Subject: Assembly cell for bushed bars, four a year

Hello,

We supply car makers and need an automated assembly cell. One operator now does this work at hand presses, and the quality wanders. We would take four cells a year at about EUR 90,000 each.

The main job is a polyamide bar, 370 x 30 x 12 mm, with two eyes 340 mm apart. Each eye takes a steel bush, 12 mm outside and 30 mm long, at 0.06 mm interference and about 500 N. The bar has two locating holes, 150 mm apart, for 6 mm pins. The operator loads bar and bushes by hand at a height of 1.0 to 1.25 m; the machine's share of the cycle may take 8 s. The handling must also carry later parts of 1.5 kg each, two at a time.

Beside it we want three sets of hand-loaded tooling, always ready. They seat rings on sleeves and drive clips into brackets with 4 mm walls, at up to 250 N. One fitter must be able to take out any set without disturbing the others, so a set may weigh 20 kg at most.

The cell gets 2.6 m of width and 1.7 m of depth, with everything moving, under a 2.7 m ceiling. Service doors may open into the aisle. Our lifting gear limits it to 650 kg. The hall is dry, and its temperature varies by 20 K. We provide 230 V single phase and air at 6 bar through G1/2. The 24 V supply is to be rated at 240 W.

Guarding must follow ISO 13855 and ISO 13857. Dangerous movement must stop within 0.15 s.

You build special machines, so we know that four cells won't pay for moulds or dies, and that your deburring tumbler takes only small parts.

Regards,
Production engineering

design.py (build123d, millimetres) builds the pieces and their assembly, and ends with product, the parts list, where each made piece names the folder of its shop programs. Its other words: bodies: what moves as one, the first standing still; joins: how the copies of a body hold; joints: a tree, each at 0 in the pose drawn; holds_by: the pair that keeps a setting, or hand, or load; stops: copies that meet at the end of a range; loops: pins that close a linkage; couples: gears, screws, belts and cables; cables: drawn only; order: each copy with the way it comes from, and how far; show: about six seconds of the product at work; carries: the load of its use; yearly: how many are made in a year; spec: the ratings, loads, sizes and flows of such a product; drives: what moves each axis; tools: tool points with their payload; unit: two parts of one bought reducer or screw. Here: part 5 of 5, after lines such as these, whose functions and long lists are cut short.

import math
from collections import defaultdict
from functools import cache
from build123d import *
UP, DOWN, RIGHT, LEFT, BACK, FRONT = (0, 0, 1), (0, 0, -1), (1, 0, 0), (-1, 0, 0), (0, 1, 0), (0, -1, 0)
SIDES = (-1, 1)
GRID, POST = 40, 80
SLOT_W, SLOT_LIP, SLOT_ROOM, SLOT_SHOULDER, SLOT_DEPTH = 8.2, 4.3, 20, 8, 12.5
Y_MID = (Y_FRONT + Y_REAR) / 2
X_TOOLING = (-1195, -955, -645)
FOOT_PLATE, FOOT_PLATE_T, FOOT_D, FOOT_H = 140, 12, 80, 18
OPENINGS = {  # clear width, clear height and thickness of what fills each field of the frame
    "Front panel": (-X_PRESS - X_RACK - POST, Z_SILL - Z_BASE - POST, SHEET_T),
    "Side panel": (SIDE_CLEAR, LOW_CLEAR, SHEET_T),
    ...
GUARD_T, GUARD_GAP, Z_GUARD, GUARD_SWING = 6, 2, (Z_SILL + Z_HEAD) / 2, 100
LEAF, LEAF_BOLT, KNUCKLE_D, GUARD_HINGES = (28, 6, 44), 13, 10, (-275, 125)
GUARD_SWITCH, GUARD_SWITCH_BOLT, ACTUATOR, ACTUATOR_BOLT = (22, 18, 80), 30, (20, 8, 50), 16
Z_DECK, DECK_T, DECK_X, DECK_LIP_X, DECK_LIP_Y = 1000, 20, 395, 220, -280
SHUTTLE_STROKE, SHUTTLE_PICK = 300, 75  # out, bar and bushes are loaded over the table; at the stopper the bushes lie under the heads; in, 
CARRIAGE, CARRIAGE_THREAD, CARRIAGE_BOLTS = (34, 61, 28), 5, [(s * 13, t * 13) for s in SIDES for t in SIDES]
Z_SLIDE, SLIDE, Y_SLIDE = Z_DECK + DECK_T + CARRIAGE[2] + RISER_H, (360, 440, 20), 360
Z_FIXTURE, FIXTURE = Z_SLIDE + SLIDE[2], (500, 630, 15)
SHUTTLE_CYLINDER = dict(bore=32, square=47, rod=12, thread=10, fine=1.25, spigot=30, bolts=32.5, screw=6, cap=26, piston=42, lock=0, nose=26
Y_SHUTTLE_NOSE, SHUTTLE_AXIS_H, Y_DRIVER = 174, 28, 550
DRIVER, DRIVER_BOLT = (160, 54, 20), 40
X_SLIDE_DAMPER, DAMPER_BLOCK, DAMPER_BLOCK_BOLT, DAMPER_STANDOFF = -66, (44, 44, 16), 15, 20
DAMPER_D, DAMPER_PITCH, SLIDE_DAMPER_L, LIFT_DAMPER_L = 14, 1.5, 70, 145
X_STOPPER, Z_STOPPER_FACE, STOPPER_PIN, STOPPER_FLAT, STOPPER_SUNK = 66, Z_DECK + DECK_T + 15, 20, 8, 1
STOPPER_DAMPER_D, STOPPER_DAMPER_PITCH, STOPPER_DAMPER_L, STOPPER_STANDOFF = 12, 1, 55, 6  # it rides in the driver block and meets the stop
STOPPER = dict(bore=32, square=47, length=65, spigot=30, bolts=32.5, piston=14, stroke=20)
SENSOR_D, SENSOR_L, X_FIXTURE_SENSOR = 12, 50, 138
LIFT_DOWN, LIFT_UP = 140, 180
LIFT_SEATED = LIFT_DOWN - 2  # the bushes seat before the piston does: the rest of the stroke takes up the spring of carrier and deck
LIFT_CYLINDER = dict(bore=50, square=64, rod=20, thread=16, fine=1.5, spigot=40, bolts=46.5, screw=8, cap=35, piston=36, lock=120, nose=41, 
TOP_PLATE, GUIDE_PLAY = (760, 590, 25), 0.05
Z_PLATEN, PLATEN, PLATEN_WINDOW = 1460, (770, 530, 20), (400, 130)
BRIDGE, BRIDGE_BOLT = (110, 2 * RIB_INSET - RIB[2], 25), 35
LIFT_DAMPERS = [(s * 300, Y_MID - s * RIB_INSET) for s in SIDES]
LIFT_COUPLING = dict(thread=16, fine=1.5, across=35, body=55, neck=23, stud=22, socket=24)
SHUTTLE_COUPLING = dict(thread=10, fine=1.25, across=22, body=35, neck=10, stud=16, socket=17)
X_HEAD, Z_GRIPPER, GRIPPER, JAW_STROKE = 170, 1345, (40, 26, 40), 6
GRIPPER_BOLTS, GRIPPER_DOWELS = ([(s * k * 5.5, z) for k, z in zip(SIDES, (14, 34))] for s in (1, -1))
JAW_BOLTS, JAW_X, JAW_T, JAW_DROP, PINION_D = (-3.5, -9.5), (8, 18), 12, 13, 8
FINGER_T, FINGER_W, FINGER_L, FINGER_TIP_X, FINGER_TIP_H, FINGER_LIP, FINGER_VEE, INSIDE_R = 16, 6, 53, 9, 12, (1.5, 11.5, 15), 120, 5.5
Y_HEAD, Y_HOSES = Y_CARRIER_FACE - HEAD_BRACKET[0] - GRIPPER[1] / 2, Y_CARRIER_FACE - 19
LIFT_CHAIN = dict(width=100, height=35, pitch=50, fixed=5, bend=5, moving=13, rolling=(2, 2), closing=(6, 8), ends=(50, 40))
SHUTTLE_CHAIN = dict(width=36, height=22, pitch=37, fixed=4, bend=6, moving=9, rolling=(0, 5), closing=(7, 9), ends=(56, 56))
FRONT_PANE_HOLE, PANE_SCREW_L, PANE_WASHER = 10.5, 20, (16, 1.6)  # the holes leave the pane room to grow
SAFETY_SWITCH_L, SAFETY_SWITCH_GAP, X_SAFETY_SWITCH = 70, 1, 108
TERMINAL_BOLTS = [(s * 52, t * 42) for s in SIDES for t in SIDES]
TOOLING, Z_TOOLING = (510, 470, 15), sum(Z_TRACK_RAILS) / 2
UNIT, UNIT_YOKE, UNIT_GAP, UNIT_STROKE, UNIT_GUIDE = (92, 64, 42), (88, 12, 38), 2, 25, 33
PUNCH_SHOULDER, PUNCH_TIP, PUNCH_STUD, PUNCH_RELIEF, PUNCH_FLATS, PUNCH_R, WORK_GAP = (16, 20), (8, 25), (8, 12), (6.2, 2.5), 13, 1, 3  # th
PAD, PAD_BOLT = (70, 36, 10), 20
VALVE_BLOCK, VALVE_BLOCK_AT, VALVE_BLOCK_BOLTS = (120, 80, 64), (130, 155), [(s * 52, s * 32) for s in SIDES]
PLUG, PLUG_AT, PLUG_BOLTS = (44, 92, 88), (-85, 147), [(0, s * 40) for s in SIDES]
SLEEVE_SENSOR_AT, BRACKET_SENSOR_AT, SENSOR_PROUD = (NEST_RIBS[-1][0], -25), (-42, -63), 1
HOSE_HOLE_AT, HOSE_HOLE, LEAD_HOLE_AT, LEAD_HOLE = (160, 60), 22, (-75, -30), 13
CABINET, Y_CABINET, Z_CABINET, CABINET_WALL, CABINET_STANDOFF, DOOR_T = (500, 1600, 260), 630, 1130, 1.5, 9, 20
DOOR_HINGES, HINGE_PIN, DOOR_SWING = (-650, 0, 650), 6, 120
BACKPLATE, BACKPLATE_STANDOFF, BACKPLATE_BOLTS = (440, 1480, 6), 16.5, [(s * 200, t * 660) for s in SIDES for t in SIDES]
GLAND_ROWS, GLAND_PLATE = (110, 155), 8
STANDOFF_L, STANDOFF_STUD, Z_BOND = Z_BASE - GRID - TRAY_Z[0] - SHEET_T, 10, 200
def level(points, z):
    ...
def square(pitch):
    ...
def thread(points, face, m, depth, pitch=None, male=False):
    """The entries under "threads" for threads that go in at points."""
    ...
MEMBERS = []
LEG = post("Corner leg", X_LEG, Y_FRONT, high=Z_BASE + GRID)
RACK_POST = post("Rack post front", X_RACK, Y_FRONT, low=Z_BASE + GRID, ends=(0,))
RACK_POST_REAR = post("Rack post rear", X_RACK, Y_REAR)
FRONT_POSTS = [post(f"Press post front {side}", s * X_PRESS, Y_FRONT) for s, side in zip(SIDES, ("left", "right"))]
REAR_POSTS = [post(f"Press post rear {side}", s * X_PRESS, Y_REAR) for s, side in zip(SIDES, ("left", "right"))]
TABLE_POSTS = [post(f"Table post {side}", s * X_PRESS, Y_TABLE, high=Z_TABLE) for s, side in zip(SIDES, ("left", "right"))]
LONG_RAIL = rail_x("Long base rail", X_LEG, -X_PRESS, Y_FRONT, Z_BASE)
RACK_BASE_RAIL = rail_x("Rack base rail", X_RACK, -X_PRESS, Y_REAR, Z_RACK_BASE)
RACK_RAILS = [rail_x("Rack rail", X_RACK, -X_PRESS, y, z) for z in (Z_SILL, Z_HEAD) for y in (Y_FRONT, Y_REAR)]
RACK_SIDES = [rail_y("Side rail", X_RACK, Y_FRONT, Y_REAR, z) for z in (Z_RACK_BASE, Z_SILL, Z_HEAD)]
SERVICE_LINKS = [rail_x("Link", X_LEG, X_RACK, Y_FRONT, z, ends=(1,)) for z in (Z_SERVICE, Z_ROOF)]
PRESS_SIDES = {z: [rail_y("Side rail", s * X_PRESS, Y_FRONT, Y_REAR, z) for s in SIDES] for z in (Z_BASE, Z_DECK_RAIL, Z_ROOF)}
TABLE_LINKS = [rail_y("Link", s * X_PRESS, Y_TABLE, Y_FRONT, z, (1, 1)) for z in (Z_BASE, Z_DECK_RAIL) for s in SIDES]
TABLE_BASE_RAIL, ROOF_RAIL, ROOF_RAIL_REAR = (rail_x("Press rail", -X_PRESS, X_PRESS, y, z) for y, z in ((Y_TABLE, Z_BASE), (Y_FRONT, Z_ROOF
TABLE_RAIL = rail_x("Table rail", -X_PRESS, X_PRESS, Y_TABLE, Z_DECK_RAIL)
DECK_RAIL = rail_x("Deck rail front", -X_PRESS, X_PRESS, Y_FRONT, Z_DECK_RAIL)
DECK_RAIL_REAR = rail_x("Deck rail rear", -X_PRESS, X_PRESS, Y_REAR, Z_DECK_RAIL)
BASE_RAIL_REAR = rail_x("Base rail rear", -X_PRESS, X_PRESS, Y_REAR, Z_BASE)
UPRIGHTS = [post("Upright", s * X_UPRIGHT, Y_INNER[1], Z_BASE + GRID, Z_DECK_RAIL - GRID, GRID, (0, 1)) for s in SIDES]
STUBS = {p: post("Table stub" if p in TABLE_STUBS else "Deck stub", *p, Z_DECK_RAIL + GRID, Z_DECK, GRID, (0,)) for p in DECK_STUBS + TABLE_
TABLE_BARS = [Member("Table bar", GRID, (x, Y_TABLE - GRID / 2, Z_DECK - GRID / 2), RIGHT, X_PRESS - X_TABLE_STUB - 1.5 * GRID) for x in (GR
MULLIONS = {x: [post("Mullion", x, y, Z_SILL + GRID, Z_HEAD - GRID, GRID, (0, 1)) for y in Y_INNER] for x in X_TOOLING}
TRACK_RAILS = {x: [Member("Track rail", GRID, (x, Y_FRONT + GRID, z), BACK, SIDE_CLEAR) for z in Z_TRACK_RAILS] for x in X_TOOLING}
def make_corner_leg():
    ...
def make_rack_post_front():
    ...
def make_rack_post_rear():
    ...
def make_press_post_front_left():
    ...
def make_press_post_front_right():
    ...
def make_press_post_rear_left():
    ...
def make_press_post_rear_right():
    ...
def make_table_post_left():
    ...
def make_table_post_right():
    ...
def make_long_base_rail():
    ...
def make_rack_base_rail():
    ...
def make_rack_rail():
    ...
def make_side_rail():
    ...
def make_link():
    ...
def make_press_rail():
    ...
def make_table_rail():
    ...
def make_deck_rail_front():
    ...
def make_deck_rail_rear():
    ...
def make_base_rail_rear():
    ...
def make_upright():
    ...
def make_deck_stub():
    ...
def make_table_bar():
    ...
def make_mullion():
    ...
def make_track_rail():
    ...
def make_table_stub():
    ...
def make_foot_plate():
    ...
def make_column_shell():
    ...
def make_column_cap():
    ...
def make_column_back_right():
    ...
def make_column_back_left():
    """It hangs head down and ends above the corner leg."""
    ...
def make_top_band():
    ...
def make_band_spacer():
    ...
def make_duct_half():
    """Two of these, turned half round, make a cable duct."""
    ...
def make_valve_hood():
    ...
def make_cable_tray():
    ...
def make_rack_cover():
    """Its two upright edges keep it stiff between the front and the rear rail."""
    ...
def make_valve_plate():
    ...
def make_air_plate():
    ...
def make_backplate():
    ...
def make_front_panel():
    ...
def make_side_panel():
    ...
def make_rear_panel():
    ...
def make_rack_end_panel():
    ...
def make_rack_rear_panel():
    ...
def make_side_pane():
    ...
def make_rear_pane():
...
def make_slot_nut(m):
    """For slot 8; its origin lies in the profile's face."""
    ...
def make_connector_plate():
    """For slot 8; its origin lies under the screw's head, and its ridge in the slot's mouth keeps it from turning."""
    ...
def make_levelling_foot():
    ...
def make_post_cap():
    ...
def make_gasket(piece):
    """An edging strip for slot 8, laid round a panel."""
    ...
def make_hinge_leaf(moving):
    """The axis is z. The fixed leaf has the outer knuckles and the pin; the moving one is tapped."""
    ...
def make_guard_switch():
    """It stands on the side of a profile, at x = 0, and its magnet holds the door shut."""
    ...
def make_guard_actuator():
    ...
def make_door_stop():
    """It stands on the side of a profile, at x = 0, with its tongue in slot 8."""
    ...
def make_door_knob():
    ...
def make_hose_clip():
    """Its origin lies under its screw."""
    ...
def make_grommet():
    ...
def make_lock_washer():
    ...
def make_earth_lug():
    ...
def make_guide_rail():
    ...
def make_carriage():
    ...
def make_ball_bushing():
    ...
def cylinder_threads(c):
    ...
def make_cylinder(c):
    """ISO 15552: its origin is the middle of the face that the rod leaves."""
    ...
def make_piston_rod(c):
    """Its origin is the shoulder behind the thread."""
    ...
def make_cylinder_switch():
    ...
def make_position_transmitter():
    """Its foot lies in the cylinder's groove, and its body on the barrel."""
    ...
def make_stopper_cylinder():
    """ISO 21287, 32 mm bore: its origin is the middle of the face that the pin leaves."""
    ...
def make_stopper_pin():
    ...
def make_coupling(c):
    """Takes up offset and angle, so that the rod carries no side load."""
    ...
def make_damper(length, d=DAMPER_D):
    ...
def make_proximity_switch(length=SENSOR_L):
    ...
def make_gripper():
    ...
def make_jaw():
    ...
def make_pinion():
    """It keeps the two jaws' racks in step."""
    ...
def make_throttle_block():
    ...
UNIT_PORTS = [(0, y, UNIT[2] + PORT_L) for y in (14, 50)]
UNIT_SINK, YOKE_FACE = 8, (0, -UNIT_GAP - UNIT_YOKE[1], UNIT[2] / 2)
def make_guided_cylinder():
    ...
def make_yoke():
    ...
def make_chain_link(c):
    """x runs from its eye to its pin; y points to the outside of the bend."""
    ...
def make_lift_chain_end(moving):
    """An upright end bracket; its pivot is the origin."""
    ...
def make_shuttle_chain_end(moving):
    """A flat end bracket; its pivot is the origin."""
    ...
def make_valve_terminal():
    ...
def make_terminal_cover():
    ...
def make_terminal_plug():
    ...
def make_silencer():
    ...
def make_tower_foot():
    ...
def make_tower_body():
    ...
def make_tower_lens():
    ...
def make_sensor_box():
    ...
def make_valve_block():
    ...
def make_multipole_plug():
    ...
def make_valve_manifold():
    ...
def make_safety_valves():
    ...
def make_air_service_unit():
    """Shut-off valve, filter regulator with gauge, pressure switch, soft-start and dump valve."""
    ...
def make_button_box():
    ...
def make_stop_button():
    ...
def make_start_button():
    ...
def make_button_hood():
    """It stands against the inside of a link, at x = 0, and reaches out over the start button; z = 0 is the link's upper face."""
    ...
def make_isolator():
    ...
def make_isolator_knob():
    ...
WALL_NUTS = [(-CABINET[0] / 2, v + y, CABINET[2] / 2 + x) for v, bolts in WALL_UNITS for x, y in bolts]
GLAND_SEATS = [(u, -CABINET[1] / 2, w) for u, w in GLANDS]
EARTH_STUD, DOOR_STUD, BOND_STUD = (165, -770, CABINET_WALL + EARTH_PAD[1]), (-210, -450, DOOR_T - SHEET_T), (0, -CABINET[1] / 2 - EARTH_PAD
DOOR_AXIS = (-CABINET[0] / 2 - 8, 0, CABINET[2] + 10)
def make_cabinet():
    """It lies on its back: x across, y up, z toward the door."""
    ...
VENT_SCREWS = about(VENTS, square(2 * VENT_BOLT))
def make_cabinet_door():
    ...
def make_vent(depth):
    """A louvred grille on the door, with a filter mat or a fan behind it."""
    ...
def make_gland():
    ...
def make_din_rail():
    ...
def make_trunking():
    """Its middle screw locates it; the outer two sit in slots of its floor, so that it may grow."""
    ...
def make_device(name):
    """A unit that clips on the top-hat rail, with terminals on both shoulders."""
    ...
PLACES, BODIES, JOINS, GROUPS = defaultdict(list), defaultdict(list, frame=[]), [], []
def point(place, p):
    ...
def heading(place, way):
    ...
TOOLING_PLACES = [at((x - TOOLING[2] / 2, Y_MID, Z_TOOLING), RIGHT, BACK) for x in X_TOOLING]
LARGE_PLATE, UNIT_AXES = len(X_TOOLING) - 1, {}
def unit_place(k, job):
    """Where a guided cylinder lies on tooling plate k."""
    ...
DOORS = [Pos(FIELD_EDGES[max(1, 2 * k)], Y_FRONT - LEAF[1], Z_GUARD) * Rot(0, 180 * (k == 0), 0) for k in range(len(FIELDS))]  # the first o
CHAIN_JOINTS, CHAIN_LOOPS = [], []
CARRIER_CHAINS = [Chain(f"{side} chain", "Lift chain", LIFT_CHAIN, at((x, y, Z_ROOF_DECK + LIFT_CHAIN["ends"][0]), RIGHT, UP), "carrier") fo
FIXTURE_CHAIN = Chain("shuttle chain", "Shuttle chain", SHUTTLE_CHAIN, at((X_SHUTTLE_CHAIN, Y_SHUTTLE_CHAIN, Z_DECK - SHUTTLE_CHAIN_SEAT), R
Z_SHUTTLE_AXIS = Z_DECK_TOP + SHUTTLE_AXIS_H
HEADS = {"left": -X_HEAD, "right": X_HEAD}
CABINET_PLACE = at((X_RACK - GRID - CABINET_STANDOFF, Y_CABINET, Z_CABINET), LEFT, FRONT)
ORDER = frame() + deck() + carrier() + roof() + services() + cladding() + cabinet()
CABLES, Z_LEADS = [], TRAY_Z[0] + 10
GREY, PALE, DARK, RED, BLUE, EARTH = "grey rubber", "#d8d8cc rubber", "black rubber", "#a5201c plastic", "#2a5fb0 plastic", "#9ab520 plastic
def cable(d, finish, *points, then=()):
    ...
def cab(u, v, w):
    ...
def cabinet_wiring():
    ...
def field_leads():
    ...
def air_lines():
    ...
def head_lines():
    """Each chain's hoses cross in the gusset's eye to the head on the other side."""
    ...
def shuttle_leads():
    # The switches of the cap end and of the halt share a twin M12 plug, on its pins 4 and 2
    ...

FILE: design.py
def tooling_lines(k):
    """They lie no further off the plate than its cylinders' fittings, so that it passes its door."""
    plate, t, (u, v), (_, h, _) = TOOLING_PLACES[k], TOOLING[2], VALVE_BLOCK_AT, VALVE_BLOCK
    lay = lambda size, finish, *points: cable(size, finish, *[point(plate, p) for p in points])
    foot, (hole_u, hole_v) = v - h / 2, HOSE_HOLE_AT
    lay(7, DARK, (PLUG_AT[0] + PLUG[0] / 2 - 2, v - 10, t + 40), (u - 44, v - 10, t + 40))
    for i, spot in enumerate(UNIT_PORTS):
        port = lambda job: point(unit_place(k, job), (*spot[:2], spot[2] - 5))
        x, y, z = port("press")
        lay(4, RED, (u - 26 - 12 * i, foot, z), (u - 26 - 12 * i, y, z), (x + 5, y, z))
        x, y, z = port("punch")
        lay(4, RED, (u - 6 + 12 * i, foot, z), (u - 6 + 12 * i, 20, z), (x, -30, z), (x, y + 5, z))
        x, y, z = port("clamp")
        eye = (hole_u - 4 + 8 * i, hole_v + 3)
        lay(4, RED, (eye[0], foot, t + 40), (*eye, t + 40), (*eye, z), (x + 40, y, z), (x + 5, y, z))
    back = lambda job, out: point(unit_place(k, job), (0, UNIT[1] + out, 38))
    lay(3, DARK, back("press", 0), back("press", 40), (u - 44, v - 29, t + 38))
    lay(3, DARK, back("punch", 0), back("punch", 30), (back("punch", 30)[0], 60, t + 30), (u + 40, 90, t + 30), (u + 40, foot, t + 30))
    _, y, z = back("clamp", 25)
    lay(3, DARK, back("clamp", 0), back("clamp", 25), (hole_u + 25, y, z), (hole_u + 25, hole_v - 5, z), (hole_u, hole_v - 5, z), (hole_u, hole_v - 5, t + 22), (u, 85, t + 22), (u, foot, t + 22))
    (x, y), end = SLEEVE_SENSOR_AT, SENSOR_L - SENSOR_PROUD
    lay(3, DARK, (x, y, end), (x, y, end + 19), (x, y + 25, end + 19), (x + 10, y + 55, t + 25), (u - 32, 85, t + 25), (u - 32, foot, t + 25))
    end = t + SENSOR_PROUD - SENSOR_L
    lay(3, DARK, (*BRACKET_SENSOR_AT, end), (*BRACKET_SENSOR_AT, end - 19), (*LEAD_HOLE_AT, end - 19), (*LEAD_HOLE_AT, t + 25), (PLUG_AT[0], 40, t + 25), (PLUG_AT[0], PLUG_AT[1] - PLUG[1] / 2 + 12, t + 25))


cabinet_wiring()
field_leads()
air_lines()
head_lines()
shuttle_leads()
for plate_number in range(len(X_TOOLING)):
    tooling_lines(plate_number)


def placed(piece, shape):
    return [place * shape for place in PLACES[piece]]


if __name__ == "__main__":
    assembly = Compound(children=[
        *placed("Levelling foot", make_levelling_foot()),  # Levelling foot
        *placed("Press post front left", make_press_post_front_left()),  # Press post front left
        *placed("Foot plate", make_foot_plate()),  # Foot plate
        *placed("Press post front right", make_press_post_front_right()),  # Press post front right
        *placed("Press post rear left", make_press_post_rear_left()),  # Press post rear left
        *placed("Press post rear right", make_press_post_rear_right()),  # Press post rear right
        *placed("Table post left", make_table_post_left()),  # Table post left
        *placed("Table post right", make_table_post_right()),  # Table post right
        *placed("Rack post rear", make_rack_post_rear()),  # Rack post rear
        *placed("Corner leg", make_corner_leg()),  # Corner leg
        *placed("Rack post front", make_rack_post_front()),  # Rack post front
        *placed("Long base rail", make_long_base_rail()),  # Long base rail
        *placed("Connector plate", make_connector_plate()),  # Connector plate
        *placed("Side rail", make_side_rail()),  # Side rail
        *placed("Link", make_link()),  # Link
        *placed("Press rail", make_press_rail()),  # Press rail
        *placed("Rack base rail", make_rack_base_rail()),  # Rack base rail
        *placed("Base rail rear", make_base_rail_rear()),  # Base rail rear
        *placed("Upright", make_upright()),  # Upright
        *placed("Rear panel", make_rear_panel()),  # Rear panel
        *placed("Rear panel gasket", make_gasket("Rear panel")),  # Rear panel gasket
        *placed("Deck stub", make_deck_stub()),  # Deck stub
        *placed("Deck rail rear", make_deck_rail_rear()),  # Deck rail rear
        *placed("Side panel", make_side_panel()),  # Side panel
        *placed("Side panel gasket", make_gasket("Side panel")),  # Side panel gasket
        *placed("Front panel", make_front_panel()),  # Front panel
        *placed("Front panel gasket", make_gasket("Front panel")),  # Front panel gasket
        *placed("Rack end panel", make_rack_end_panel()),  # Rack end panel
        *placed("Rack end panel gasket", make_gasket("Rack end panel")),  # Rack end panel gasket
        *placed("Rack rear panel", make_rack_rear_panel()),  # Rack rear panel
        *placed("Rack rear panel gasket", make_gasket("Rack rear panel")),  # Rack rear panel gasket
        *placed("Deck rail front", make_deck_rail_front()),  # Deck rail front
        *placed("Table stub", make_table_stub()),  # Table stub
        *placed("Table rail", make_table_rail()),  # Table rail
        *placed("Table bar", make_table_bar()),  # Table bar
        *placed("End pane", make_end_pane()),  # End pane
        *placed("End pane gasket", make_gasket("End pane")),  # End pane gasket
        *placed("Tooling plate", make_tooling_plate()),  # Tooling plate
        *placed("Nest rib", make_nest_rib()),  # Nest rib
        *placed("Short nest rib", make_short_nest_rib()),  # Short nest rib
        *placed("Anvil", make_anvil()),  # Anvil
        *placed("Guided cylinder", make_guided_cylinder()),  # Guided cylinder
        *placed("Yoke", make_yoke()),  # Yoke
        *placed("Punch", make_punch()),  # Punch
        *placed("Clamp pad", make_clamp_pad()),  # Clamp pad
        *placed("Clamp riser", make_clamp_riser()),  # Clamp riser
        *placed("Valve block", make_valve_block()),  # Valve block
        *placed("Multipole plug", make_multipole_plug()),  # Multipole plug
        *placed("Proximity switch", make_proximity_switch()),  # Proximity switch
        *placed("Track", make_track()),  # Track
        *placed("Track rail", make_track_rail()),  # Track rail
        *placed("Mullion", make_mullion()),  # Mullion
        *placed("Narrow pane", make_narrow_pane()),  # Narrow pane
        *placed("Narrow pane gasket", make_gasket("Narrow pane")),  # Narrow pane gasket
        *placed("Middle pane", make_middle_pane()),  # Middle pane
        *placed("Middle pane gasket", make_gasket("Middle pane")),  # Middle pane gasket
        *placed("Wide pane", make_wide_pane()),  # Wide pane
        *placed("Wide pane gasket", make_gasket("Wide pane")),  # Wide pane gasket
        *placed("Guard switch", make_guard_switch()),  # Guard switch
        *placed("Door stop", make_door_stop()),  # Door stop
        *placed("Narrow door", make_narrow_door()),  # Narrow door
        *placed("Fixed leaf", make_hinge_leaf(moving=False)),  # Fixed leaf
        *placed("Moving leaf", make_hinge_leaf(moving=True)),  # Moving leaf
        *placed("Guard actuator", make_guard_actuator()),  # Guard actuator
        *placed("Door knob", make_door_knob()),  # Door knob
        *placed("Middle door", make_middle_door()),  # Middle door
        *placed("Wide door", make_wide_door()),  # Wide door
        *placed("Rack rail", make_rack_rail()),  # Rack rail
        *placed("Rack cover", make_rack_cover()),  # Rack cover
        *placed("Deck", make_deck()),  # Deck
        *placed("Stopper cylinder", make_stopper_cylinder()),  # Stopper cylinder
        *placed("Stopper pin", make_stopper_pin()),  # Stopper pin
        *placed("Guide rail", make_guide_rail()),  # Guide rail
        *placed("Carriage", make_carriage()),  # Carriage

        *placed("Shuttle cylinder", make_cylinder(SHUTTLE_CYLINDER)),  # Shuttle cylinder
        *placed("Shuttle rod", make_piston_rod(SHUTTLE_CYLINDER)),  # Shuttle rod
        *placed("Cylinder switch", make_cylinder_switch()),  # Cylinder switch
        *placed("Cylinder foot", make_cylinder_foot()),  # Cylinder foot
        *placed("Shuttle coupling", make_coupling(SHUTTLE_COUPLING)),  # Shuttle coupling
        *placed("Driver block", make_driver_block()),  # Driver block
        *placed("Rest button", make_rest_button()),  # Rest button
        *placed("Damper block", make_damper_block()),  # Damper block
        *placed("Shuttle damper", make_damper(SLIDE_DAMPER_L)),  # Shuttle damper
        *placed("Stopper damper", make_damper(STOPPER_DAMPER_L, STOPPER_DAMPER_D)),  # Stopper damper
        *placed("Riser", make_riser()),  # Riser
        *placed("Slide plate", make_slide_plate()),  # Slide plate
        *placed("Fixture dowel", make_dowel(8, 24)),  # Fixture dowel
        *placed("Diamond pin", make_diamond_pin()),  # Diamond pin
        *placed("Fixture plate", make_fixture_plate()),  # Fixture plate
        *placed("Nest pin", make_nest_pin()),  # Nest pin
        *placed("Nest", make_nest()),  # Nest
        *placed("Work rest", make_work_rest()),  # Work rest
        *placed("Fixture guard", make_fixture_guard()),  # Fixture guard
        *placed("Shuttle chain fixed end", make_shuttle_chain_end(moving=False)),  # Shuttle chain fixed end
        *placed("Shuttle chain moving end", make_shuttle_chain_end(moving=True)),  # Shuttle chain moving end
        *placed("Shuttle chain link", make_chain_link(SHUTTLE_CHAIN)),  # Shuttle chain link
        *placed("Column socket", make_column_socket()),  # Column socket
        *placed("Guide column", make_guide_column()),  # Guide column
        *placed("Sensor box", make_sensor_box()),  # Sensor box
        *placed("Carrier plate", make_carrier_plate()),  # Carrier plate
        *placed("Carrier cheek", make_carrier_cheek()),  # Carrier cheek
        *placed("Gripper", make_gripper()),  # Gripper
        *placed("Pinion", make_pinion()),  # Pinion
        *placed("Jaw", make_jaw()),  # Jaw
        *placed("Finger", make_finger()),  # Finger
        *placed("Head bracket", make_head_bracket()),  # Head bracket
        *placed("Throttle block", make_throttle_block()),  # Throttle block
        *placed("Platen", make_platen()),  # Platen
        *placed("Hose clip", make_hose_clip()),  # Hose clip
        *placed("Bridge", make_bridge()),  # Bridge
        *placed("Rib", make_rib()),  # Rib
        *placed("Lift coupling", make_coupling(LIFT_COUPLING)),  # Lift coupling
        *placed("Gusset", make_gusset()),  # Gusset
        *placed("Bush housing", make_bush_housing()),  # Bush housing
        *placed("Flanged housing", make_flanged_housing()),  # Flanged housing
        *placed("Ball bushing", make_ball_bushing()),  # Ball bushing
        *placed("Bush spacer", make_bush_spacer()),  # Bush spacer
        *placed("Lift chain moving end", make_lift_chain_end(moving=True)),  # Lift chain moving end
        *placed("Side pane", make_side_pane()),  # Side pane
        *placed("Side pane gasket", make_gasket("Side pane")),  # Side pane gasket
        *placed("Rear pane", make_rear_pane()),  # Rear pane
        *placed("Rear pane gasket", make_gasket("Rear pane")),  # Rear pane gasket
        *placed("Top plate", make_top_plate()),  # Top plate
        *placed("Lift cylinder", make_cylinder(LIFT_CYLINDER)),  # Lift cylinder
        *placed("Lift rod", make_piston_rod(LIFT_CYLINDER)),  # Lift rod
        *placed("Position transmitter", make_position_transmitter()),  # Position transmitter
        *placed("Lift damper", make_damper(LIFT_DAMPER_L)),  # Lift damper
        *placed("Valve bracket", make_valve_bracket()),  # Valve bracket
        *placed("Grommet", make_grommet()),  # Grommet
        *placed("Valve terminal", make_valve_terminal()),  # Valve terminal
        *placed("Terminal cover", make_terminal_cover()),  # Terminal cover
        *placed("Terminal plug", make_terminal_plug()),  # Terminal plug
        *placed("Silencer", make_silencer()),  # Silencer
        *placed("Lift chain fixed end", make_lift_chain_end(moving=False)),  # Lift chain fixed end
        *placed("Lift chain link", make_chain_link(LIFT_CHAIN)),  # Lift chain link
        *placed("Tower foot", make_tower_foot()),  # Tower foot
        *placed("Tower body", make_tower_body()),  # Tower body
        *placed("Green lens", make_tower_lens()),  # Green lens
        *placed("Amber lens", make_tower_lens()),  # Amber lens
        *placed("Red lens", make_tower_lens()),  # Red lens
        *placed("Air plate", make_air_plate()),  # Air plate
        *placed("Air service unit", make_air_service_unit()),  # Air service unit
        *placed("Valve plate", make_valve_plate()),  # Valve plate
        *placed("Valve manifold", make_valve_manifold()),  # Valve manifold
        *placed("Safety valve block", make_safety_valves()),  # Safety valve block
        *placed("Valve hood", make_valve_hood()),  # Valve hood
        *placed("Standoff", make_standoff()),  # Standoff
        *placed("Cable tray", make_cable_tray()),  # Cable tray
        *placed("Button box", make_button_box()),  # Button box
        *placed("Stop button", make_stop_button()),  # Stop button
        *placed("Start button", make_start_button()),  # Start button
        *placed("Reset button", make_start_button()),  # Reset button
        *placed("Button hood", make_button_hood()),  # Button hood
        *placed("Deck guard", make_deck_guard()),  # Deck guard
        *placed("Tunnel roof", make_tunnel_roof()),  # Tunnel roof
        *placed("Front pane", make_front_pane()),  # Front pane
        *placed("Pane screw M8x20", make_pane_screw()),  # Pane screw M8x20
        *placed("Safety switch", make_proximity_switch(SAFETY_SWITCH_L)),  # Safety switch
        *placed("Duct half", make_duct_half()),  # Duct half
        *placed("Post cap", make_post_cap()),  # Post cap
        *placed("Column back left", make_column_back_left()),  # Column back left
        *placed("Column shell", make_column_shell()),  # Column shell
        *placed("Column cap", make_column_cap()),  # Column cap
        *placed("Column back right", make_column_back_right()),  # Column back right
        *placed("Band spacer", make_band_spacer()),  # Band spacer
        *placed("Top band", make_top_band()),  # Top band
        *placed("Cabinet", make_cabinet()),  # Cabinet
        *placed("Cable gland", make_gland()),  # Cable gland
        *placed("Lock washer", make_lock_washer()),  # Lock washer
        *placed("Earth lug", make_earth_lug()),  # Earth lug
        *placed("Backplate", make_backplate()),  # Backplate
        *placed("DIN rail", make_din_rail()),  # DIN rail
        *placed("Trunking", make_trunking()),  # Trunking
        *placed("Mains breaker", make_device("Mains breaker")),  # Mains breaker
        *placed("Power supply", make_device("Power supply")),  # Power supply
        *placed("Fuse module", make_device("Fuse module")),  # Fuse module
        *placed("Controller", make_device("Controller")),  # Controller
        *placed("Input module", make_device("Input module")),  # Input module
        *placed("Output module", make_device("Output module")),  # Output module
        *placed("Safety relay", make_device("Safety relay")),  # Safety relay
        *placed("Contactor", make_device("Contactor")),  # Contactor
        *placed("Terminal strip", make_device("Terminal strip")),  # Terminal strip
        *placed("Isolator", make_isolator()),  # Isolator
        *placed("Isolator knob", make_isolator_knob()),  # Isolator knob
        *placed("Cabinet door", make_cabinet_door()),  # Cabinet door
        *placed("Outlet filter", make_vent(16)),  # Outlet filter
        *placed("Filter fan", make_vent(55)),  # Filter fan
        *placed("Hinge pin", make_dowel(HINGE_PIN, 60)),  # Hinge pin
        *placed("Dowel 4x12", make_dowel(4, 12)),  # Dowel 4x12
        *placed("Dowel 4x20", make_dowel(4, 20)),  # Dowel 4x20
        *placed("Dowel 6x20", make_dowel(6, 20)),  # Dowel 6x20
        *placed("Dowel 6x28", make_dowel(6, 28)),  # Dowel 6x28
        *placed("Small diamond pin", make_small_diamond_pin()),  # Small diamond pin
        *placed("Button screw M5x8", make_button_screw(5, 8)),  # Button screw M5x8
        *placed("Button screw M5x12", make_button_screw(5, 12)),  # Button screw M5x12
        *placed("Button screw M5x16", make_button_screw(5, 16)),  # Button screw M5x16
        *placed("Button screw M5x30", make_button_screw(5, 30)),  # Button screw M5x30
        *placed("Button screw M6x12", make_button_screw(6, 12)),  # Button screw M6x12
        *placed("Button screw M6x16", make_button_screw(6, 16)),  # Button screw M6x16
        *placed("Button screw M8x12", make_button_screw(8, 12)),  # Button screw M8x12
        *placed("Button screw M8x20", make_button_screw(8, 20)),  # Button screw M8x20
        *placed("Button screw M8x30", make_button_screw(8, 30)),  # Button screw M8x30
        *placed("Cap screw M3x12", make_cap_screw(3, 12)),  # Cap screw M3x12
        *placed("Cap screw M4x10", make_cap_screw(4, 10)),  # Cap screw M4x10
        *placed("Cap screw M4x16", make_cap_screw(4, 16)),  # Cap screw M4x16
        *placed("Cap screw M4x20", make_cap_screw(4, 20)),  # Cap screw M4x20
        *placed("Cap screw M4x35", make_cap_screw(4, 35)),  # Cap screw M4x35
        *placed("Cap screw M4x45", make_cap_screw(4, 45)),  # Cap screw M4x45
        *placed("Cap screw M5x12", make_cap_screw(5, 12)),  # Cap screw M5x12
        *placed("Cap screw M5x16", make_cap_screw(5, 16)),  # Cap screw M5x16
        *placed("Cap screw M5x20", make_cap_screw(5, 20)),  # Cap screw M5x20
        *placed("Cap screw M5x25", make_cap_screw(5, 25)),  # Cap screw M5x25
        *placed("Cap screw M5x30", make_cap_screw(5, 30)),  # Cap screw M5x30
        *placed("Cap screw M5x35", make_cap_screw(5, 35)),  # Cap screw M5x35
        *placed("Cap screw M5x60", make_cap_screw(5, 60)),  # Cap screw M5x60
        *placed("Cap screw M5x80", make_cap_screw(5, 80)),  # Cap screw M5x80
        *placed("Cap screw M6x16", make_cap_screw(6, 16)),  # Cap screw M6x16
        *placed("Cap screw M6x20", make_cap_screw(6, 20)),  # Cap screw M6x20
        *placed("Cap screw M6x25", make_cap_screw(6, 25)),  # Cap screw M6x25
        *placed("Cap screw M6x30", make_cap_screw(6, 30)),  # Cap screw M6x30
        *placed("Cap screw M6x45", make_cap_screw(6, 45)),  # Cap screw M6x45
        *placed("Cap screw M6x50", make_cap_screw(6, 50)),  # Cap screw M6x50
        *placed("Cap screw M6x70", make_cap_screw(6, 70)),  # Cap screw M6x70
        *placed("Cap screw M6x80", make_cap_screw(6, 80)),  # Cap screw M6x80
        *placed("Cap screw M8x20", make_cap_screw(8, 20)),  # Cap screw M8x20
        *placed("Cap screw M8x30", make_cap_screw(8, 30)),  # Cap screw M8x30
        *placed("Cap screw M8x35", make_cap_screw(8, 35)),  # Cap screw M8x35
        *placed("Cap screw M8x40", make_cap_screw(8, 40)),  # Cap screw M8x40
        *placed("Cap screw M8x60", make_cap_screw(8, 60)),  # Cap screw M8x60
        *placed("Cap screw M10x55", make_cap_screw(10, 55)),  # Cap screw M10x55
        *placed("Slot nut M5", make_slot_nut(5)),  # Slot nut M5
        *placed("Slot nut M6", make_slot_nut(6)),  # Slot nut M6
        *placed("Slot nut M8", make_slot_nut(8)),  # Slot nut M8
        *placed("Tapping screw 4.2x9.5", make_tapping_screw()),  # Tapping screw 4.2x9.5
        *placed("Thin nut M8", make_thin_nut(8)),  # Thin nut M8
        *placed("Thin nut M10x1.25", make_thin_nut(10)),  # Thin nut M10x1.25
        *placed("Thin nut M12x1", make_thin_nut(12)),  # Thin nut M12x1
        *placed("Thin nut M14x1.5", make_thin_nut(14)),  # Thin nut M14x1.5
        *placed("Thin nut M16", make_thin_nut(16)),  # Thin nut M16
        *placed("Thin nut M16x1.5", make_thin_nut(16)),  # Thin nut M16x1.5
    ])

ALUMINIUM, PROFILE_ALLOY, SHEET_ALLOY, ACETAL = "aluminium 6061-T6", "aluminium 6063-T6", "aluminium 5052-H32", "acetal (POM)"
GREEN, BLACK = "#22a82c paint", "black paint"


def made(names, material, finish):
    return {name: {"folder": name.lower().replace(" ", "_"), "material": material, "finish": finish} for name in names}


def bought(name, finish, material, grams, threads=None):
    return {"bought": name, "finish": finish, "material": material, "grams": grams, **({"threads": threads} if threads else {})}


def standard(prefix, norm):
    return {name: {"bought": f"{norm} {name.removeprefix(prefix)}"} for name in PLACES if name.startswith(prefix)}


def rod_thread(c):
    return thread([(0, 0, 0)], UP, c["thread"], 2 * c["thread"] + 2 * (c["thread"] == 10), c["fine"], male=True)


def coupling_threads(c):
    return (thread([(0, 0, c["neck"] + c["body"])], UP, c["thread"], c["socket"] + 2, c["fine"])
            + thread([(0, 0, c["neck"])], UP, c["thread"], c["neck"] + c["stud"], c["fine"], male=True))


LIFT_NAME = "pneumatic cylinder ISO 15552, bore 50, stroke 320, cushioned, with spring-applied rod lock and pilot check valves"
SHUTTLE_NAME = "pneumatic cylinder ISO 15552, bore 32, stroke 300, cushioned, with exhaust flow controls and pilot check valves"
STOPPER_NAME = "pneumatic stopper cylinder, bore 32, stroke 20, non-rotating pin, with two position switches 24 V"
UNIT_NAME = "guided pneumatic cylinder, bore 25, stroke 25, with two position switches 24 V"
GRIPPER_NAME = "pneumatic parallel gripper size 40, a cylinder with a rack and pinion between its jaws, 6 mm a jaw, 135 N, with grip spring and two switches 24 V"
HINGE_NAME = "aluminium hinge 56 x 44 for slot 8, with a stop at 100 degrees"
TERMINAL_NAME = "valve terminal, 8 solenoid valves 24 V 1 W in two supply zones, with balancing regulator, fieldbus node and 8 inputs"
TOWER_NAME = "signal tower 60 mm, three LED lamps 24 V 2 W"
BUTTON_NAME = "control station with two-channel emergency stop and push buttons 24 V"
ISOLATOR_NAME = "enclosed main switch 400 V 16 A, lockable"
CABINET_NAME = "sheet steel control cabinet 500 x 1600 x 280, IP54, with hinged door and two quarter-turn locks"
DEVICE_NAMES = {
    "Mains breaker": ("two-pole circuit breaker 230 V C6 A", 250), "Power supply": ("power supply 230 V to 24 V 10 A 240 W", 900),
    "Fuse module": ("four-channel electronic fuse 24 V 4 A", 170), "Controller": ("programmable controller 24 V 12 W with fieldbus master and 8 outputs", 420),
    "Input module": ("module of 32 digital inputs 24 V", 230), "Output module": ("module of 32 digital outputs 24 V 0.5 A", 240),
    "Safety relay": ("configurable safety relay 24 V, 24 inputs, 2 analogue inputs, 6 two-channel outputs, with two-hand function", 420),
    "Contactor": ("contactor 24 V 9 A with mirror contacts", 290), "Terminal strip": ("strip of 46 three-level terminal blocks, 138 ways, with earth terminals", 900),
}

PIECES = {
    **made(dict.fromkeys(m.piece for m in MEMBERS), PROFILE_ALLOY, "aluminium"),
    **made(["Deck", "Top plate", "Platen", "Slide plate", "Fixture plate", "Riser", "Cylinder foot", "Damper block", "Driver block", "Column socket",
            "Carrier plate", "Carrier cheek", "Rib", "Bridge", "Head bracket", "Band spacer", "Tooling plate", "Clamp riser"], ALUMINIUM, "aluminium"),
    **made(["Bush housing", "Flanged housing", "Gusset", "Track"], ALUMINIUM, "black anodised"),
    **made(["Finger"], "aluminium 7075-T6", "aluminium"),
    **made(["Nest", "Work rest", "Nest rib", "Short nest rib", "Clamp pad"], ACETAL, "white plastic"),
    **made(["Column shell", "Column cap", "Column back left", "Column back right", "Top band", "Duct half", "Valve bracket", "Front panel", "Side panel", "Rear panel",
            "Rack end panel", "Rack rear panel", "Rack cover"], SHEET_ALLOY, GREEN),
    **made(["Valve hood", "Cable tray"], SHEET_ALLOY, "grey paint"),
    **made(["Valve plate", "Air plate", "Backplate"], SHEET_ALLOY, "aluminium"),
    **made(["Side pane", "Rear pane", "End pane", "Narrow pane", "Middle pane", "Wide pane", "Narrow door", "Middle door", "Wide door", "Fixture guard", "Deck guard"], "PC", "clear"),
    **made(["Foot plate"], "mild steel S235", BLACK),
    **made(["Guide column"], "hardened shaft steel", "steel"),
    **made(["Anvil", "Punch"], "tool steel O1", "blackened steel"),
    **made(["Bush spacer"], ALUMINIUM, "aluminium"),
    **made(["Front pane", "Tunnel roof"], "PC", "clear"),
    **standard("Cap screw ", "ISO4762"), **standard("Button screw ", "ISO7380"), **standard("Thin nut ", "ISO4035"), **standard("Tapping screw ", "TAPPING"), **standard("Dowel ", "ISO2338"),
    "Fixture dowel": {"bought": "ISO2338 8x24"},
    "Hinge pin": {"bought": "ISO2338 6x60"},
    "Nest pin": bought("hardened locating pin 6 m6 x 60 with collar and conical tip", "steel", "steel", 14),
    "Rest button": bought("hardened rest button DIN 6321 A, 10 x 6, shank 6 n6", "steel", "steel", 5),
    "Connector plate": bought("plate of a standard fastener M8 for slot 8", "zinc steel", "steel", 7),
    "Diamond pin": bought("diamond locating pin 8 m6 x 24 with collar", "steel", "steel", 8),
    "Small diamond pin": bought("small-head diamond locating pin, shank 8 m6 x 8, head 5.98 x 8", "steel", "steel", 4),
    "Standoff": bought("hexagon standoff M6 x 58, male and female", "zinc steel", "steel", 55,
                       thread([(0, 0, 0)], DOWN, 6, 14) + thread([(0, 0, STANDOFF_L)], DOWN, 6, STANDOFF_STUD, male=True)),
    **{f"Slot nut M{m}": bought(f"slot nut M{m} for slot 8", "zinc steel", "steel", 14, thread([(0, 0, NUT_RIDGE - SLOT_LIP)], UP, m, NUT_RIDGE + NUT_T)) for m in (5, 6, 8)},
    **{name + " gasket": bought(f"edging strip for slot 8 and {t} mm panels, {2 * (w + h):.0f} long", "grey rubber", "rubber EPDM", round((w + h) * 0.11)) for name, (w, h, t) in OPENINGS.items()},
    "Levelling foot": bought("levelling foot D80 M16", "black plastic", "steel", 330, thread([(0, 0, FOOT_STEM)], UP, 16, FOOT_STEM - FOOT_H, male=True)),
    "Post cap": bought("profile end cap 80 x 80 with ribbed pegs", "grey plastic", "PA6", 28),
    "Fixed leaf": bought(HINGE_NAME, "aluminium", "aluminium", 24),
    "Moving leaf": bought(HINGE_NAME, "aluminium", "aluminium", 19, thread([(GRID / 2, 0, s * LEAF_BOLT) for s in SIDES], FRONT, 5, LEAF[1])),
    "Guard switch": bought("coded guard switch 24 V, two channels, with holding magnet of 30 N", "grey plastic", "PA6", 70),
    "Guard actuator": bought("coded actuator with keeper plate", "grey plastic", "steel", 40, thread([(0, 0, s * ACTUATOR_BOLT) for s in SIDES], FRONT, 5, ACTUATOR[1])),
    "Door stop": bought("door stop for slot 8", "grey plastic", "PA6-GF30", 12),
    "Door knob": bought("clear mushroom knob D32 with brass insert M5", "clear", "PC", 16, thread([(0, 0, 0)], DOWN, 5, 12)),
    "Hose clip": bought("screw-on clip for two 6 mm tubes", "black plastic", "PA6", 6),
    "Grommet": bought("grommet for a hole of 40 in 5 mm sheet", "black rubber", "rubber EPDM", 4),
    "Lock washer": bought("serrated lock washer DIN 6798 A 8.4", "zinc steel", "steel", 1),
    "Earth lug": bought("ring terminal M8 for 6 mm2", "tin", "copper", 4),
    "Guide rail": bought("profile rail size 15, 840 long", "steel", "bearing steel 100Cr6", 1220),
    "Carriage": bought("ball carriage size 15 with wipers", "steel", "bearing steel 100Cr6", 180, thread(level(CARRIAGE_BOLTS, CARRIAGE[2]), UP, 4, CARRIAGE_THREAD)),
    "Ball bushing": bought("linear ball bushing LM25UU", "steel", "bearing steel 100Cr6", 220),
    "Lift cylinder": bought(LIFT_NAME, "aluminium", "aluminium", 3300, cylinder_threads(LIFT_CYLINDER)),
    "Lift rod": bought(LIFT_NAME, "chrome", "steel", 1500, rod_thread(LIFT_CYLINDER)),
    "Shuttle cylinder": bought(SHUTTLE_NAME, "aluminium", "aluminium", 900, cylinder_threads(SHUTTLE_CYLINDER)),
    "Shuttle rod": bought(SHUTTLE_NAME, "chrome", "steel", 400, rod_thread(SHUTTLE_CYLINDER)),
    "Stopper cylinder": bought(STOPPER_NAME, "aluminium", "aluminium", 330, thread(level(square(STOPPER["bolts"]), 0), UP, 6, 16)),
    "Stopper pin": bought(STOPPER_NAME, "chrome", "steel", 170),
    "Position transmitter": bought("two-channel magnetic position transmitter 24 V, range 160, 4 to 20 mA, with slot clamp", "black plastic", "PA6", 45),
    "Cylinder switch": bought("magnetic cylinder switch 24 V with slot clamp", "black plastic", "PA6", 8),
    "Lift coupling": bought("floating rod coupling M16x1.5", "zinc steel", "steel", 400, coupling_threads(LIFT_COUPLING)),
    "Shuttle coupling": bought("floating rod coupling M10x1.25", "zinc steel", "steel", 100, coupling_threads(SHUTTLE_COUPLING)),
    **{f"{name} damper": bought(f"shock absorber M14x1.5, {length} long", "blackened steel", "steel", length, thread([(0, 0, length)], UP, DAMPER_D, length - 8, DAMPER_PITCH, male=True))
       for name, length in (("Lift", LIFT_DAMPER_L), ("Shuttle", SLIDE_DAMPER_L))},
    "Stopper damper": bought(f"shock absorber M12x1, {STOPPER_DAMPER_L} long, stroke 10, 9 J, with positive stop", "blackened steel", "steel", 35,
                             thread([(0, 0, STOPPER_DAMPER_L)], UP, STOPPER_DAMPER_D, STOPPER_DAMPER_L - 8, STOPPER_DAMPER_PITCH, male=True)),
    "Proximity switch": bought("optical proximity switch M12x1 24 V, range set from 5 to 100 mm", "chrome", "brass", 25, thread([(0, 0, SENSOR_L)], UP, SENSOR_D, SENSOR_L, 1, male=True)),
    "Gripper": bought(GRIPPER_NAME, "aluminium", "aluminium", 150, thread([(x, GRIPPER[1] / 2, z) for x, z in GRIPPER_BOLTS], BACK, 4, 10)),
    "Jaw": bought(GRIPPER_NAME, "blackened steel", "steel", 20, thread([(JAW_X[1], 0, z) for z in JAW_BOLTS], RIGHT, 3, 8)),
    "Pinion": bought(GRIPPER_NAME, "steel", "steel", 3),
    "Throttle block": bought("twin one-way flow control valve for 6 mm tube", "black plastic", "aluminium", 70),
    "Guided cylinder": bought(UNIT_NAME, "aluminium", "aluminium", 520),
    "Yoke": bought(UNIT_NAME, "steel", "steel", 400, thread([YOKE_FACE], FRONT, 8, UNIT_YOKE[1]) + thread([(s * PAD_BOLT, *YOKE_FACE[1:]) for s in SIDES], FRONT, 5, UNIT_YOKE[1])),
    **{f"Lift chain {part}": bought("energy chain 100 x 35, pitch 50, with end brackets", "black plastic", "PA6", 38) for part in ("link", "fixed end", "moving end")},
    **{f"Shuttle chain {part}": bought("energy chain 36 x 22, pitch 37, with end brackets", "black plastic", "PA6", 9) for part in ("link", "fixed end", "moving end")},
    "Valve terminal": bought(TERMINAL_NAME, "light grey plastic", "aluminium", 1300, thread(level(TERMINAL_BOLTS, 0), DOWN, 5, 12)),
    "Terminal cover": bought(TERMINAL_NAME, "#27405f plastic", "PC", 30),
    "Terminal plug": bought(TERMINAL_NAME, "black plastic", "PA6", 70),
    "Silencer": bought(TERMINAL_NAME, "black plastic", "PA6", 30),
    "Tower foot": bought(TOWER_NAME, "black plastic", "PC", 50),
    "Tower body": bought(TOWER_NAME, "light grey plastic", "PC", 110),
    **{f"{colour} lens": bought(TOWER_NAME, f"{tint} plastic", "PC", 70) for colour, tint in (("Green", "#14602c"), ("Amber", "#e09a1a"), ("Red", "#b01c14"))},
    "Sensor box": bought("sensor distributor box 24 V, 8 sockets", "black plastic", "PA6", 160),
    "Valve block": bought("valve block, 3 solenoid valves 24 V 1 W, with 8 inputs", "dark grey plastic", "aluminium", 750),
    "Multipole plug": bought("heavy-duty connector, 16 poles, with housing", "grey paint", "aluminium", 300),
    "Valve manifold": bought("valve manifold, 8 solenoid valves 24 V 1 W, with fieldbus node", "aluminium", "aluminium", 2300),
    "Safety valve block": bought("block of 3 two-channel safety exhaust valves 24 V 4 W, with spool monitoring", "aluminium", "aluminium", 2400),
    "Air service unit": bought("air service unit G1/2: shut-off valve, filter regulator, gauge, pressure switch, soft-start and dump valve 24 V", "dark grey paint", "aluminium", 1900),
    "Safety switch": bought("inductive safety switch M12x1 24 V, two channels, range 4 mm", "chrome", "brass", 35, thread([(0, 0, SAFETY_SWITCH_L)], UP, SENSOR_D, SAFETY_SWITCH_L, 1, male=True)),
    "Pane screw M8x20": bought("button head screw M8 x 20 with captive washer", "zinc steel", "steel", 13, thread([(0, 0, -PANE_WASHER[1])], UP, 8, PANE_SCREW_L - PANE_WASHER[1], male=True)),
    "Button box": bought(BUTTON_NAME, "light grey plastic", "PC", 260),
    "Stop button": bought(BUTTON_NAME, "red plastic", "PA6", 30),
    "Start button": bought(BUTTON_NAME, "green plastic", "PA6", 10),
    "Reset button": bought(BUTTON_NAME, "blue plastic", "PA6", 10),
    "Button hood": bought("clear protective hood for a two-hand control's button, ISO 13851", "clear", "PC", 75),
    "Isolator": bought(ISOLATOR_NAME, "light grey plastic", "PC", 380),
    "Isolator knob": bought(ISOLATOR_NAME, "red plastic", "PA6", 30),
    "Cabinet": bought(CABINET_NAME, "#a9aca8 paint", "steel", 26000, thread(level(BACKPLATE_BOLTS, CABINET_WALL + BACKPLATE_STANDOFF), UP, 8, 18)
                      + thread(GLAND_SEATS, FRONT, GLAND_THREAD, GLAND_PLATE, 1.5) + thread(WALL_NUTS, LEFT, 5, 9) + thread([EARTH_STUD], DOWN, 8, STUD_L, male=True)
                      + thread([BOND_STUD], BACK, 8, STUD_L, male=True)),
    "Cabinet door": bought(CABINET_NAME, "#a9aca8 paint", "steel", 13500, thread(level(VENT_SCREWS, DOOR_T), UP, 4, 7) + thread([DOOR_STUD], UP, 8, STUD_L, male=True)),
    "Outlet filter": bought("outlet filter 150 x 150", "grey plastic", "ABS V0", 180),
    "Filter fan": bought("filter fan 150 x 150, 24 V 5 W", "grey plastic", "ABS V0", 500),
    "Cable gland": bought("cable gland M20x1.5 with clamping seal", "grey plastic", "PA6", 12, thread([(0, 0, 0)], UP, GLAND_THREAD, GLAND_PLATE, 1.5, male=True)),
    "DIN rail": bought("top-hat rail 35 x 7.5, 340 long", "zinc steel", "steel", 115),
    "Trunking": bought("slotted wiring duct 40 x 60, 1200 long", "grey plastic", "PVC", 420),
    **{name: bought(what + ", with spring clip for DIN rail", "light grey plastic", "PC V0", grams) for name, (what, grams) in DEVICE_NAMES.items()},
}
PIECES["Top plate"]["threads"] = thread(level(LIFT_DAMPERS, 0), DOWN, DAMPER_D, TOP_PLATE[2], DAMPER_PITCH)
PIECES["Damper block"]["threads"] = thread([(0, SHUTTLE_AXIS_H, 0)], DOWN, DAMPER_D, DAMPER_BLOCK[2], DAMPER_PITCH)
PIECES["Driver block"]["threads"] = thread([(0, Z_SLIDE - Z_SHUTTLE_AXIS, 0)], DOWN, SHUTTLE_COUPLING["thread"], DRIVER[2], SHUTTLE_COUPLING["fine"])
PIECES["Driver block"]["threads"] += thread([(X_STOPPER, Z_SLIDE - Z_STOPPER_FACE, 0)], DOWN, STOPPER_DAMPER_D, DRIVER[2], STOPPER_DAMPER_PITCH)
PIECES["Bridge"]["threads"] = thread([(0, 0, 0)], DOWN, LIFT_COUPLING["thread"], BRIDGE[2], LIFT_COUPLING["fine"])
PIECES["Deck"]["threads"] = thread(level(SAFETY_SWITCHES, 0), DOWN, SENSOR_D, DECK_T, 1)
PIECES["Fixture plate"]["threads"] = thread(level(FIXTURE_SENSORS, 0), DOWN, SENSOR_D, FIXTURE[2], 1)
PIECES["Tooling plate"]["threads"] = thread(level([SLEEVE_SENSOR_AT, BRACKET_SENSOR_AT], 0), DOWN, SENSOR_D, TOOLING[2], 1)
PIECES["Punch"]["threads"] = thread([(0, 0, 0)], UP, PUNCH_STUD[0], PUNCH_STUD[1], male=True)

JAWS = [(f"{side} {jaw}", x, s) for side, x in HEADS.items() for jaw, s in (("jaw", -1), ("counter jaw", 1))]
jaws = lambda value: {f"{side} jaw": value for side in HEADS}
tooling = lambda job, value: {f"{job} {k + 1}": value for k in range(len(X_TOOLING))}

def stroke(joint, start, end, seconds, others=()):
    """A move of the lift or the shuttle, in steps of one link of its chains."""
    chains = CARRIER_CHAINS if joint == "lift" else [FIXTURE_CHAIN]
    step = 2 * chains[0].c["pitch"]
    marks = sorted([start, end] + [k * step for k in range(-5, 6) if min(start, end) + 10 < k * step < max(start, end) - 10], reverse=end < start)
    return [{"move": {joint: b, **dict(others), **{link: angle for chain in chains for link, angle in chain.pose(b).items()}}, "seconds": round(seconds * (b - a) / (end - start), 2), "steady": True}
            for a, b in zip(marks, marks[1:])]


product = {
    "name": "Automated assembly cell",
    "yearly": 4,  # built to order
    "pieces": PIECES,
    "bodies": dict(BODIES),
    "joins": JOINS,
    "joints": [
        {"name": "lift", "type": "slide", "on": "frame", "moves": "carrier", "at": [0, Y_MID, Z_PLATEN], "axis": UP, "range": [-LIFT_DOWN, LIFT_UP]},
        {"name": "shuttle", "type": "slide", "on": "frame", "moves": "shuttle", "at": [0, Y_MID, Z_SLIDE], "axis": FRONT, "range": [0, SHUTTLE_STROKE]},
        {"name": "stopper", "type": "slide", "on": "frame", "moves": "stopper", "at": [*STOPPER_AT, Z_DECK], "axis": UP, "range": [0, STOPPER["stroke"]]},
        *[{"name": body, "type": "slide", "on": "carrier", "moves": body, "at": [x, Y_HEAD, Z_GRIPPER + 6], "axis": [s, 0, 0], "range": [0, JAW_STROKE]} for body, x, s in JAWS],
        *[{"name": f"{side} pinion", "type": "hinge", "on": "carrier", "moves": f"{side} pinion", "at": [x, Y_HEAD, Z_GRIPPER + 6], "axis": UP} for side, x in HEADS.items()],
        *[{"name": body, "type": "slide", "on": "frame", "moves": body, "at": point(unit, YOKE_FACE), "axis": heading(unit, FRONT), "range": [0, UNIT_STROKE]} for body, (unit, _) in UNIT_AXES.items()],
        *[{"name": f"door {k + 1}", "type": "hinge", "on": "frame", "moves": f"door {k + 1}", "at": point(door, (0, 0, 0)), "axis": heading(door, DOWN), "range": [0, GUARD_SWING], "holds_by": "hand"}
          for k, door in enumerate(DOORS)],
        {"name": "cabinet door", "type": "hinge", "on": "frame", "moves": "cabinet door", "at": cab(*DOOR_AXIS), "axis": heading(CABINET_PLACE, FRONT), "range": [0, DOOR_SWING],
         "holds_by": "hand"},  # its two quarter-turn locks keep it shut
        *CHAIN_JOINTS,
    ],
    "loops": CHAIN_LOOPS,
    "stops": [
        {"joint": "lift", "at": LIFT_UP, "between": ["Rib-1", "Lift damper-2"]},
        {"joint": "lift", "at": -LIFT_DOWN, "between": ["Lift rod-1", "Lift cylinder-1"]},
        {"joint": "shuttle", "at": 0, "between": ["Driver block-1", "Shuttle damper-2"]},
        {"joint": "shuttle", "at": SHUTTLE_STROKE, "between": ["Driver block-1", "Shuttle damper-1"]},
        *[{"joint": "stopper", "at": end, "between": ["Stopper cylinder-1", "Stopper pin-1"]} for end in (0, STOPPER["stroke"])],
        *[{"joint": f"door {k + 1}", "at": 0, "between": [f"Guard actuator-{k + 1}", f"Guard switch-{k + 1}"]} for k in range(len(DOORS))],
        *[{"joint": body, "at": end, "between": pair} for body, (_, pair) in UNIT_AXES.items() for end in (0, UNIT_STROKE)],
    ],
    "couples": [couple for k, side in enumerate(HEADS) for couple in (
        {"follows": f"{side} pinion", "drive": f"{side} jaw", "ratio": 360 / math.pi / PINION_D, "between": [f"Pinion-{k + 1}", f"Jaw-{2 * k + 1}"], "unit": True},
        {"follows": f"{side} counter jaw", "drive": f"{side} pinion", "ratio": math.pi * PINION_D / 360, "between": [f"Jaw-{2 * k + 2}", f"Pinion-{k + 1}"], "unit": True})],
    # Forces at 6 bar: rated is the rod side, peak the full bore.
    "drives": [
        {"joint": "lift", "by": ["Lift cylinder-1", "Lift rod-1"], "rated": 990, "peak": 1178, "speed": 300, "brake": True},
        {"joint": "shuttle", "by": ["Shuttle cylinder-1", "Shuttle rod-1"], "rated": 415, "peak": 482, "speed": 250},
        {"joint": "stopper", "by": ["Stopper cylinder-1", "Stopper pin-1"], "rated": 294, "peak": 482, "speed": 100},
        *[{"joint": f"{side} jaw", "by": [f"Gripper-{k + 1}", f"Jaw-{2 * k + 1}"], "rated": 135, "peak": 135, "speed": 60} for k, side in enumerate(HEADS)],
        *[{"joint": body, "by": pair, "rated": 247, "peak": 295, "speed": 100} for body, (_, pair) in UNIT_AXES.items()],
    ],
    "tools": [{"on": f"Gripper-{k + 1}", "at": [x, Y_HEAD, Z_GRIPPER - FINGER_L], "payload_kg": 1.5} for k, x in enumerate(HEADS.values())],
    # Supply rails
    #   230 V, 6 A: the mains lead runs unbroken into the enclosed main switch, then mains breaker, power supply; the terminal strip carries 24 V and earth only.
    #     Earth: from the main switch to the strip, and on to the power supply, the cabinet, its door and the frame.
    #   24 V, 10 A from the power supply, its 0 V on the strip, split by the fuse module into four channels of 4 A:
    #     1 controller, input modules and the tower's lamps (the controller's own outputs, so red stays lit at a stop), 2 sensors, safety switches and fan,
    #     3 safety relay and, by its outputs, the safety valves and the roof terminal's valves, 4 output module and all other valves, through both contactors in series.
    #   Air, 6 bar: service unit, dump valve, and the three safety valves: A the rack's valve blocks, B manifold and roof terminal, C the lift's pressing air.
    # Drives and their valves: lift, rod lock and grippers - roof terminal (bus lead through the middle duct; hoses through the two chains);
    #   shuttle and stopper - manifold (bus lead); clamps, presses and punches - the valve block of their plate (output module, by the multipole plug).
    # Inputs: lift and gripper switches - roof terminal; shuttle, stopper and fixture switches - sensor boxes, to input module 1;
    #   each plate's six switches and two part sensors - its valve block and plug, to input module 2; pressure switch - input module 1;
    #   the lift's position transmitter - the safety relay's analogue inputs, by its own lead through the middle duct; the slide's two safety switches - the safety relay, by a lead each.
    # The safety relay has a two-channel output for each safety valve, whose spools it watches, one for the roof terminal's valves, and one for the contactors and the dump valve:
    #   A is open while the four guard switches are made, so loading the rack leaves the press alone, and loading the press the rack.
    #   B is open while both hooded start buttons are held. Without it the rod lock sets, the check valves hold lift and shuttle, and the grip springs keep the bushes.
    #   The roof terminal's valves have power only while both safety switches see the slide, so that the fixture guard plugs the tunnel.
    #     Without it the rod lock sets, the check valves hold the lift, and the grippers' valves can't switch.
    #   C opens besides only in the last 16 of the lift's stroke, once the bushes stand on the bar. Above that the carrier sinks on its balancing air with under 150 N.
    #   Only the three stop buttons drop the contactors and the dump valve. The reset is the blue button beside the table; loading needs none. The cabinet's button switches the control on.
    "cables": CABLES,
    "order": ORDER,
    # The shuttle fetches bar and bushes from the table and halts at the stopper, where the heads pick the bushes. It then brings the bar under the heads,
    # which press the bushes home, and takes it out again. The tooling plates work meanwhile.
    "show": [
        *stroke("shuttle", 0, SHUTTLE_STROKE, 1.2, tooling("clamp", UNIT_STROKE)),
        {"move": {"stopper": STOPPER["stroke"], **tooling("press", UNIT_STROKE)}, "seconds": 0.3},
        *stroke("shuttle", SHUTTLE_STROKE, SHUTTLE_PICK, 0.9, tooling("press", 0)),
        *stroke("lift", 0, -LIFT_SEATED, 0.5),
        {"move": {**jaws(JAW_STROKE), **tooling("punch", UNIT_STROKE)}, "seconds": 0.3},
        *stroke("lift", -LIFT_SEATED, 0, 0.5),
        {"move": {"stopper": 0, **tooling("punch", 0)}, "seconds": 0.3},
        *stroke("shuttle", SHUTTLE_PICK, 0, 0.3, tooling("clamp", 0)),
        *stroke("lift", 0, -LIFT_SEATED, 0.5),
        {"move": jaws(0), "seconds": 0.2},
        *stroke("lift", -LIFT_SEATED, LIFT_UP, 1.1),
        *stroke("shuttle", 0, SHUTTLE_STROKE, 1.2),
    ],
    "carries": [{"on": ["Nest-1", "Nest-3"], "newtons": 1570}],  # the lift's full force and the carrier's weight, on the nests under the bar
    "spec": {"grams": 580000, "volts": 230, "watts": 240, "stopping_seconds": 0.15},
}
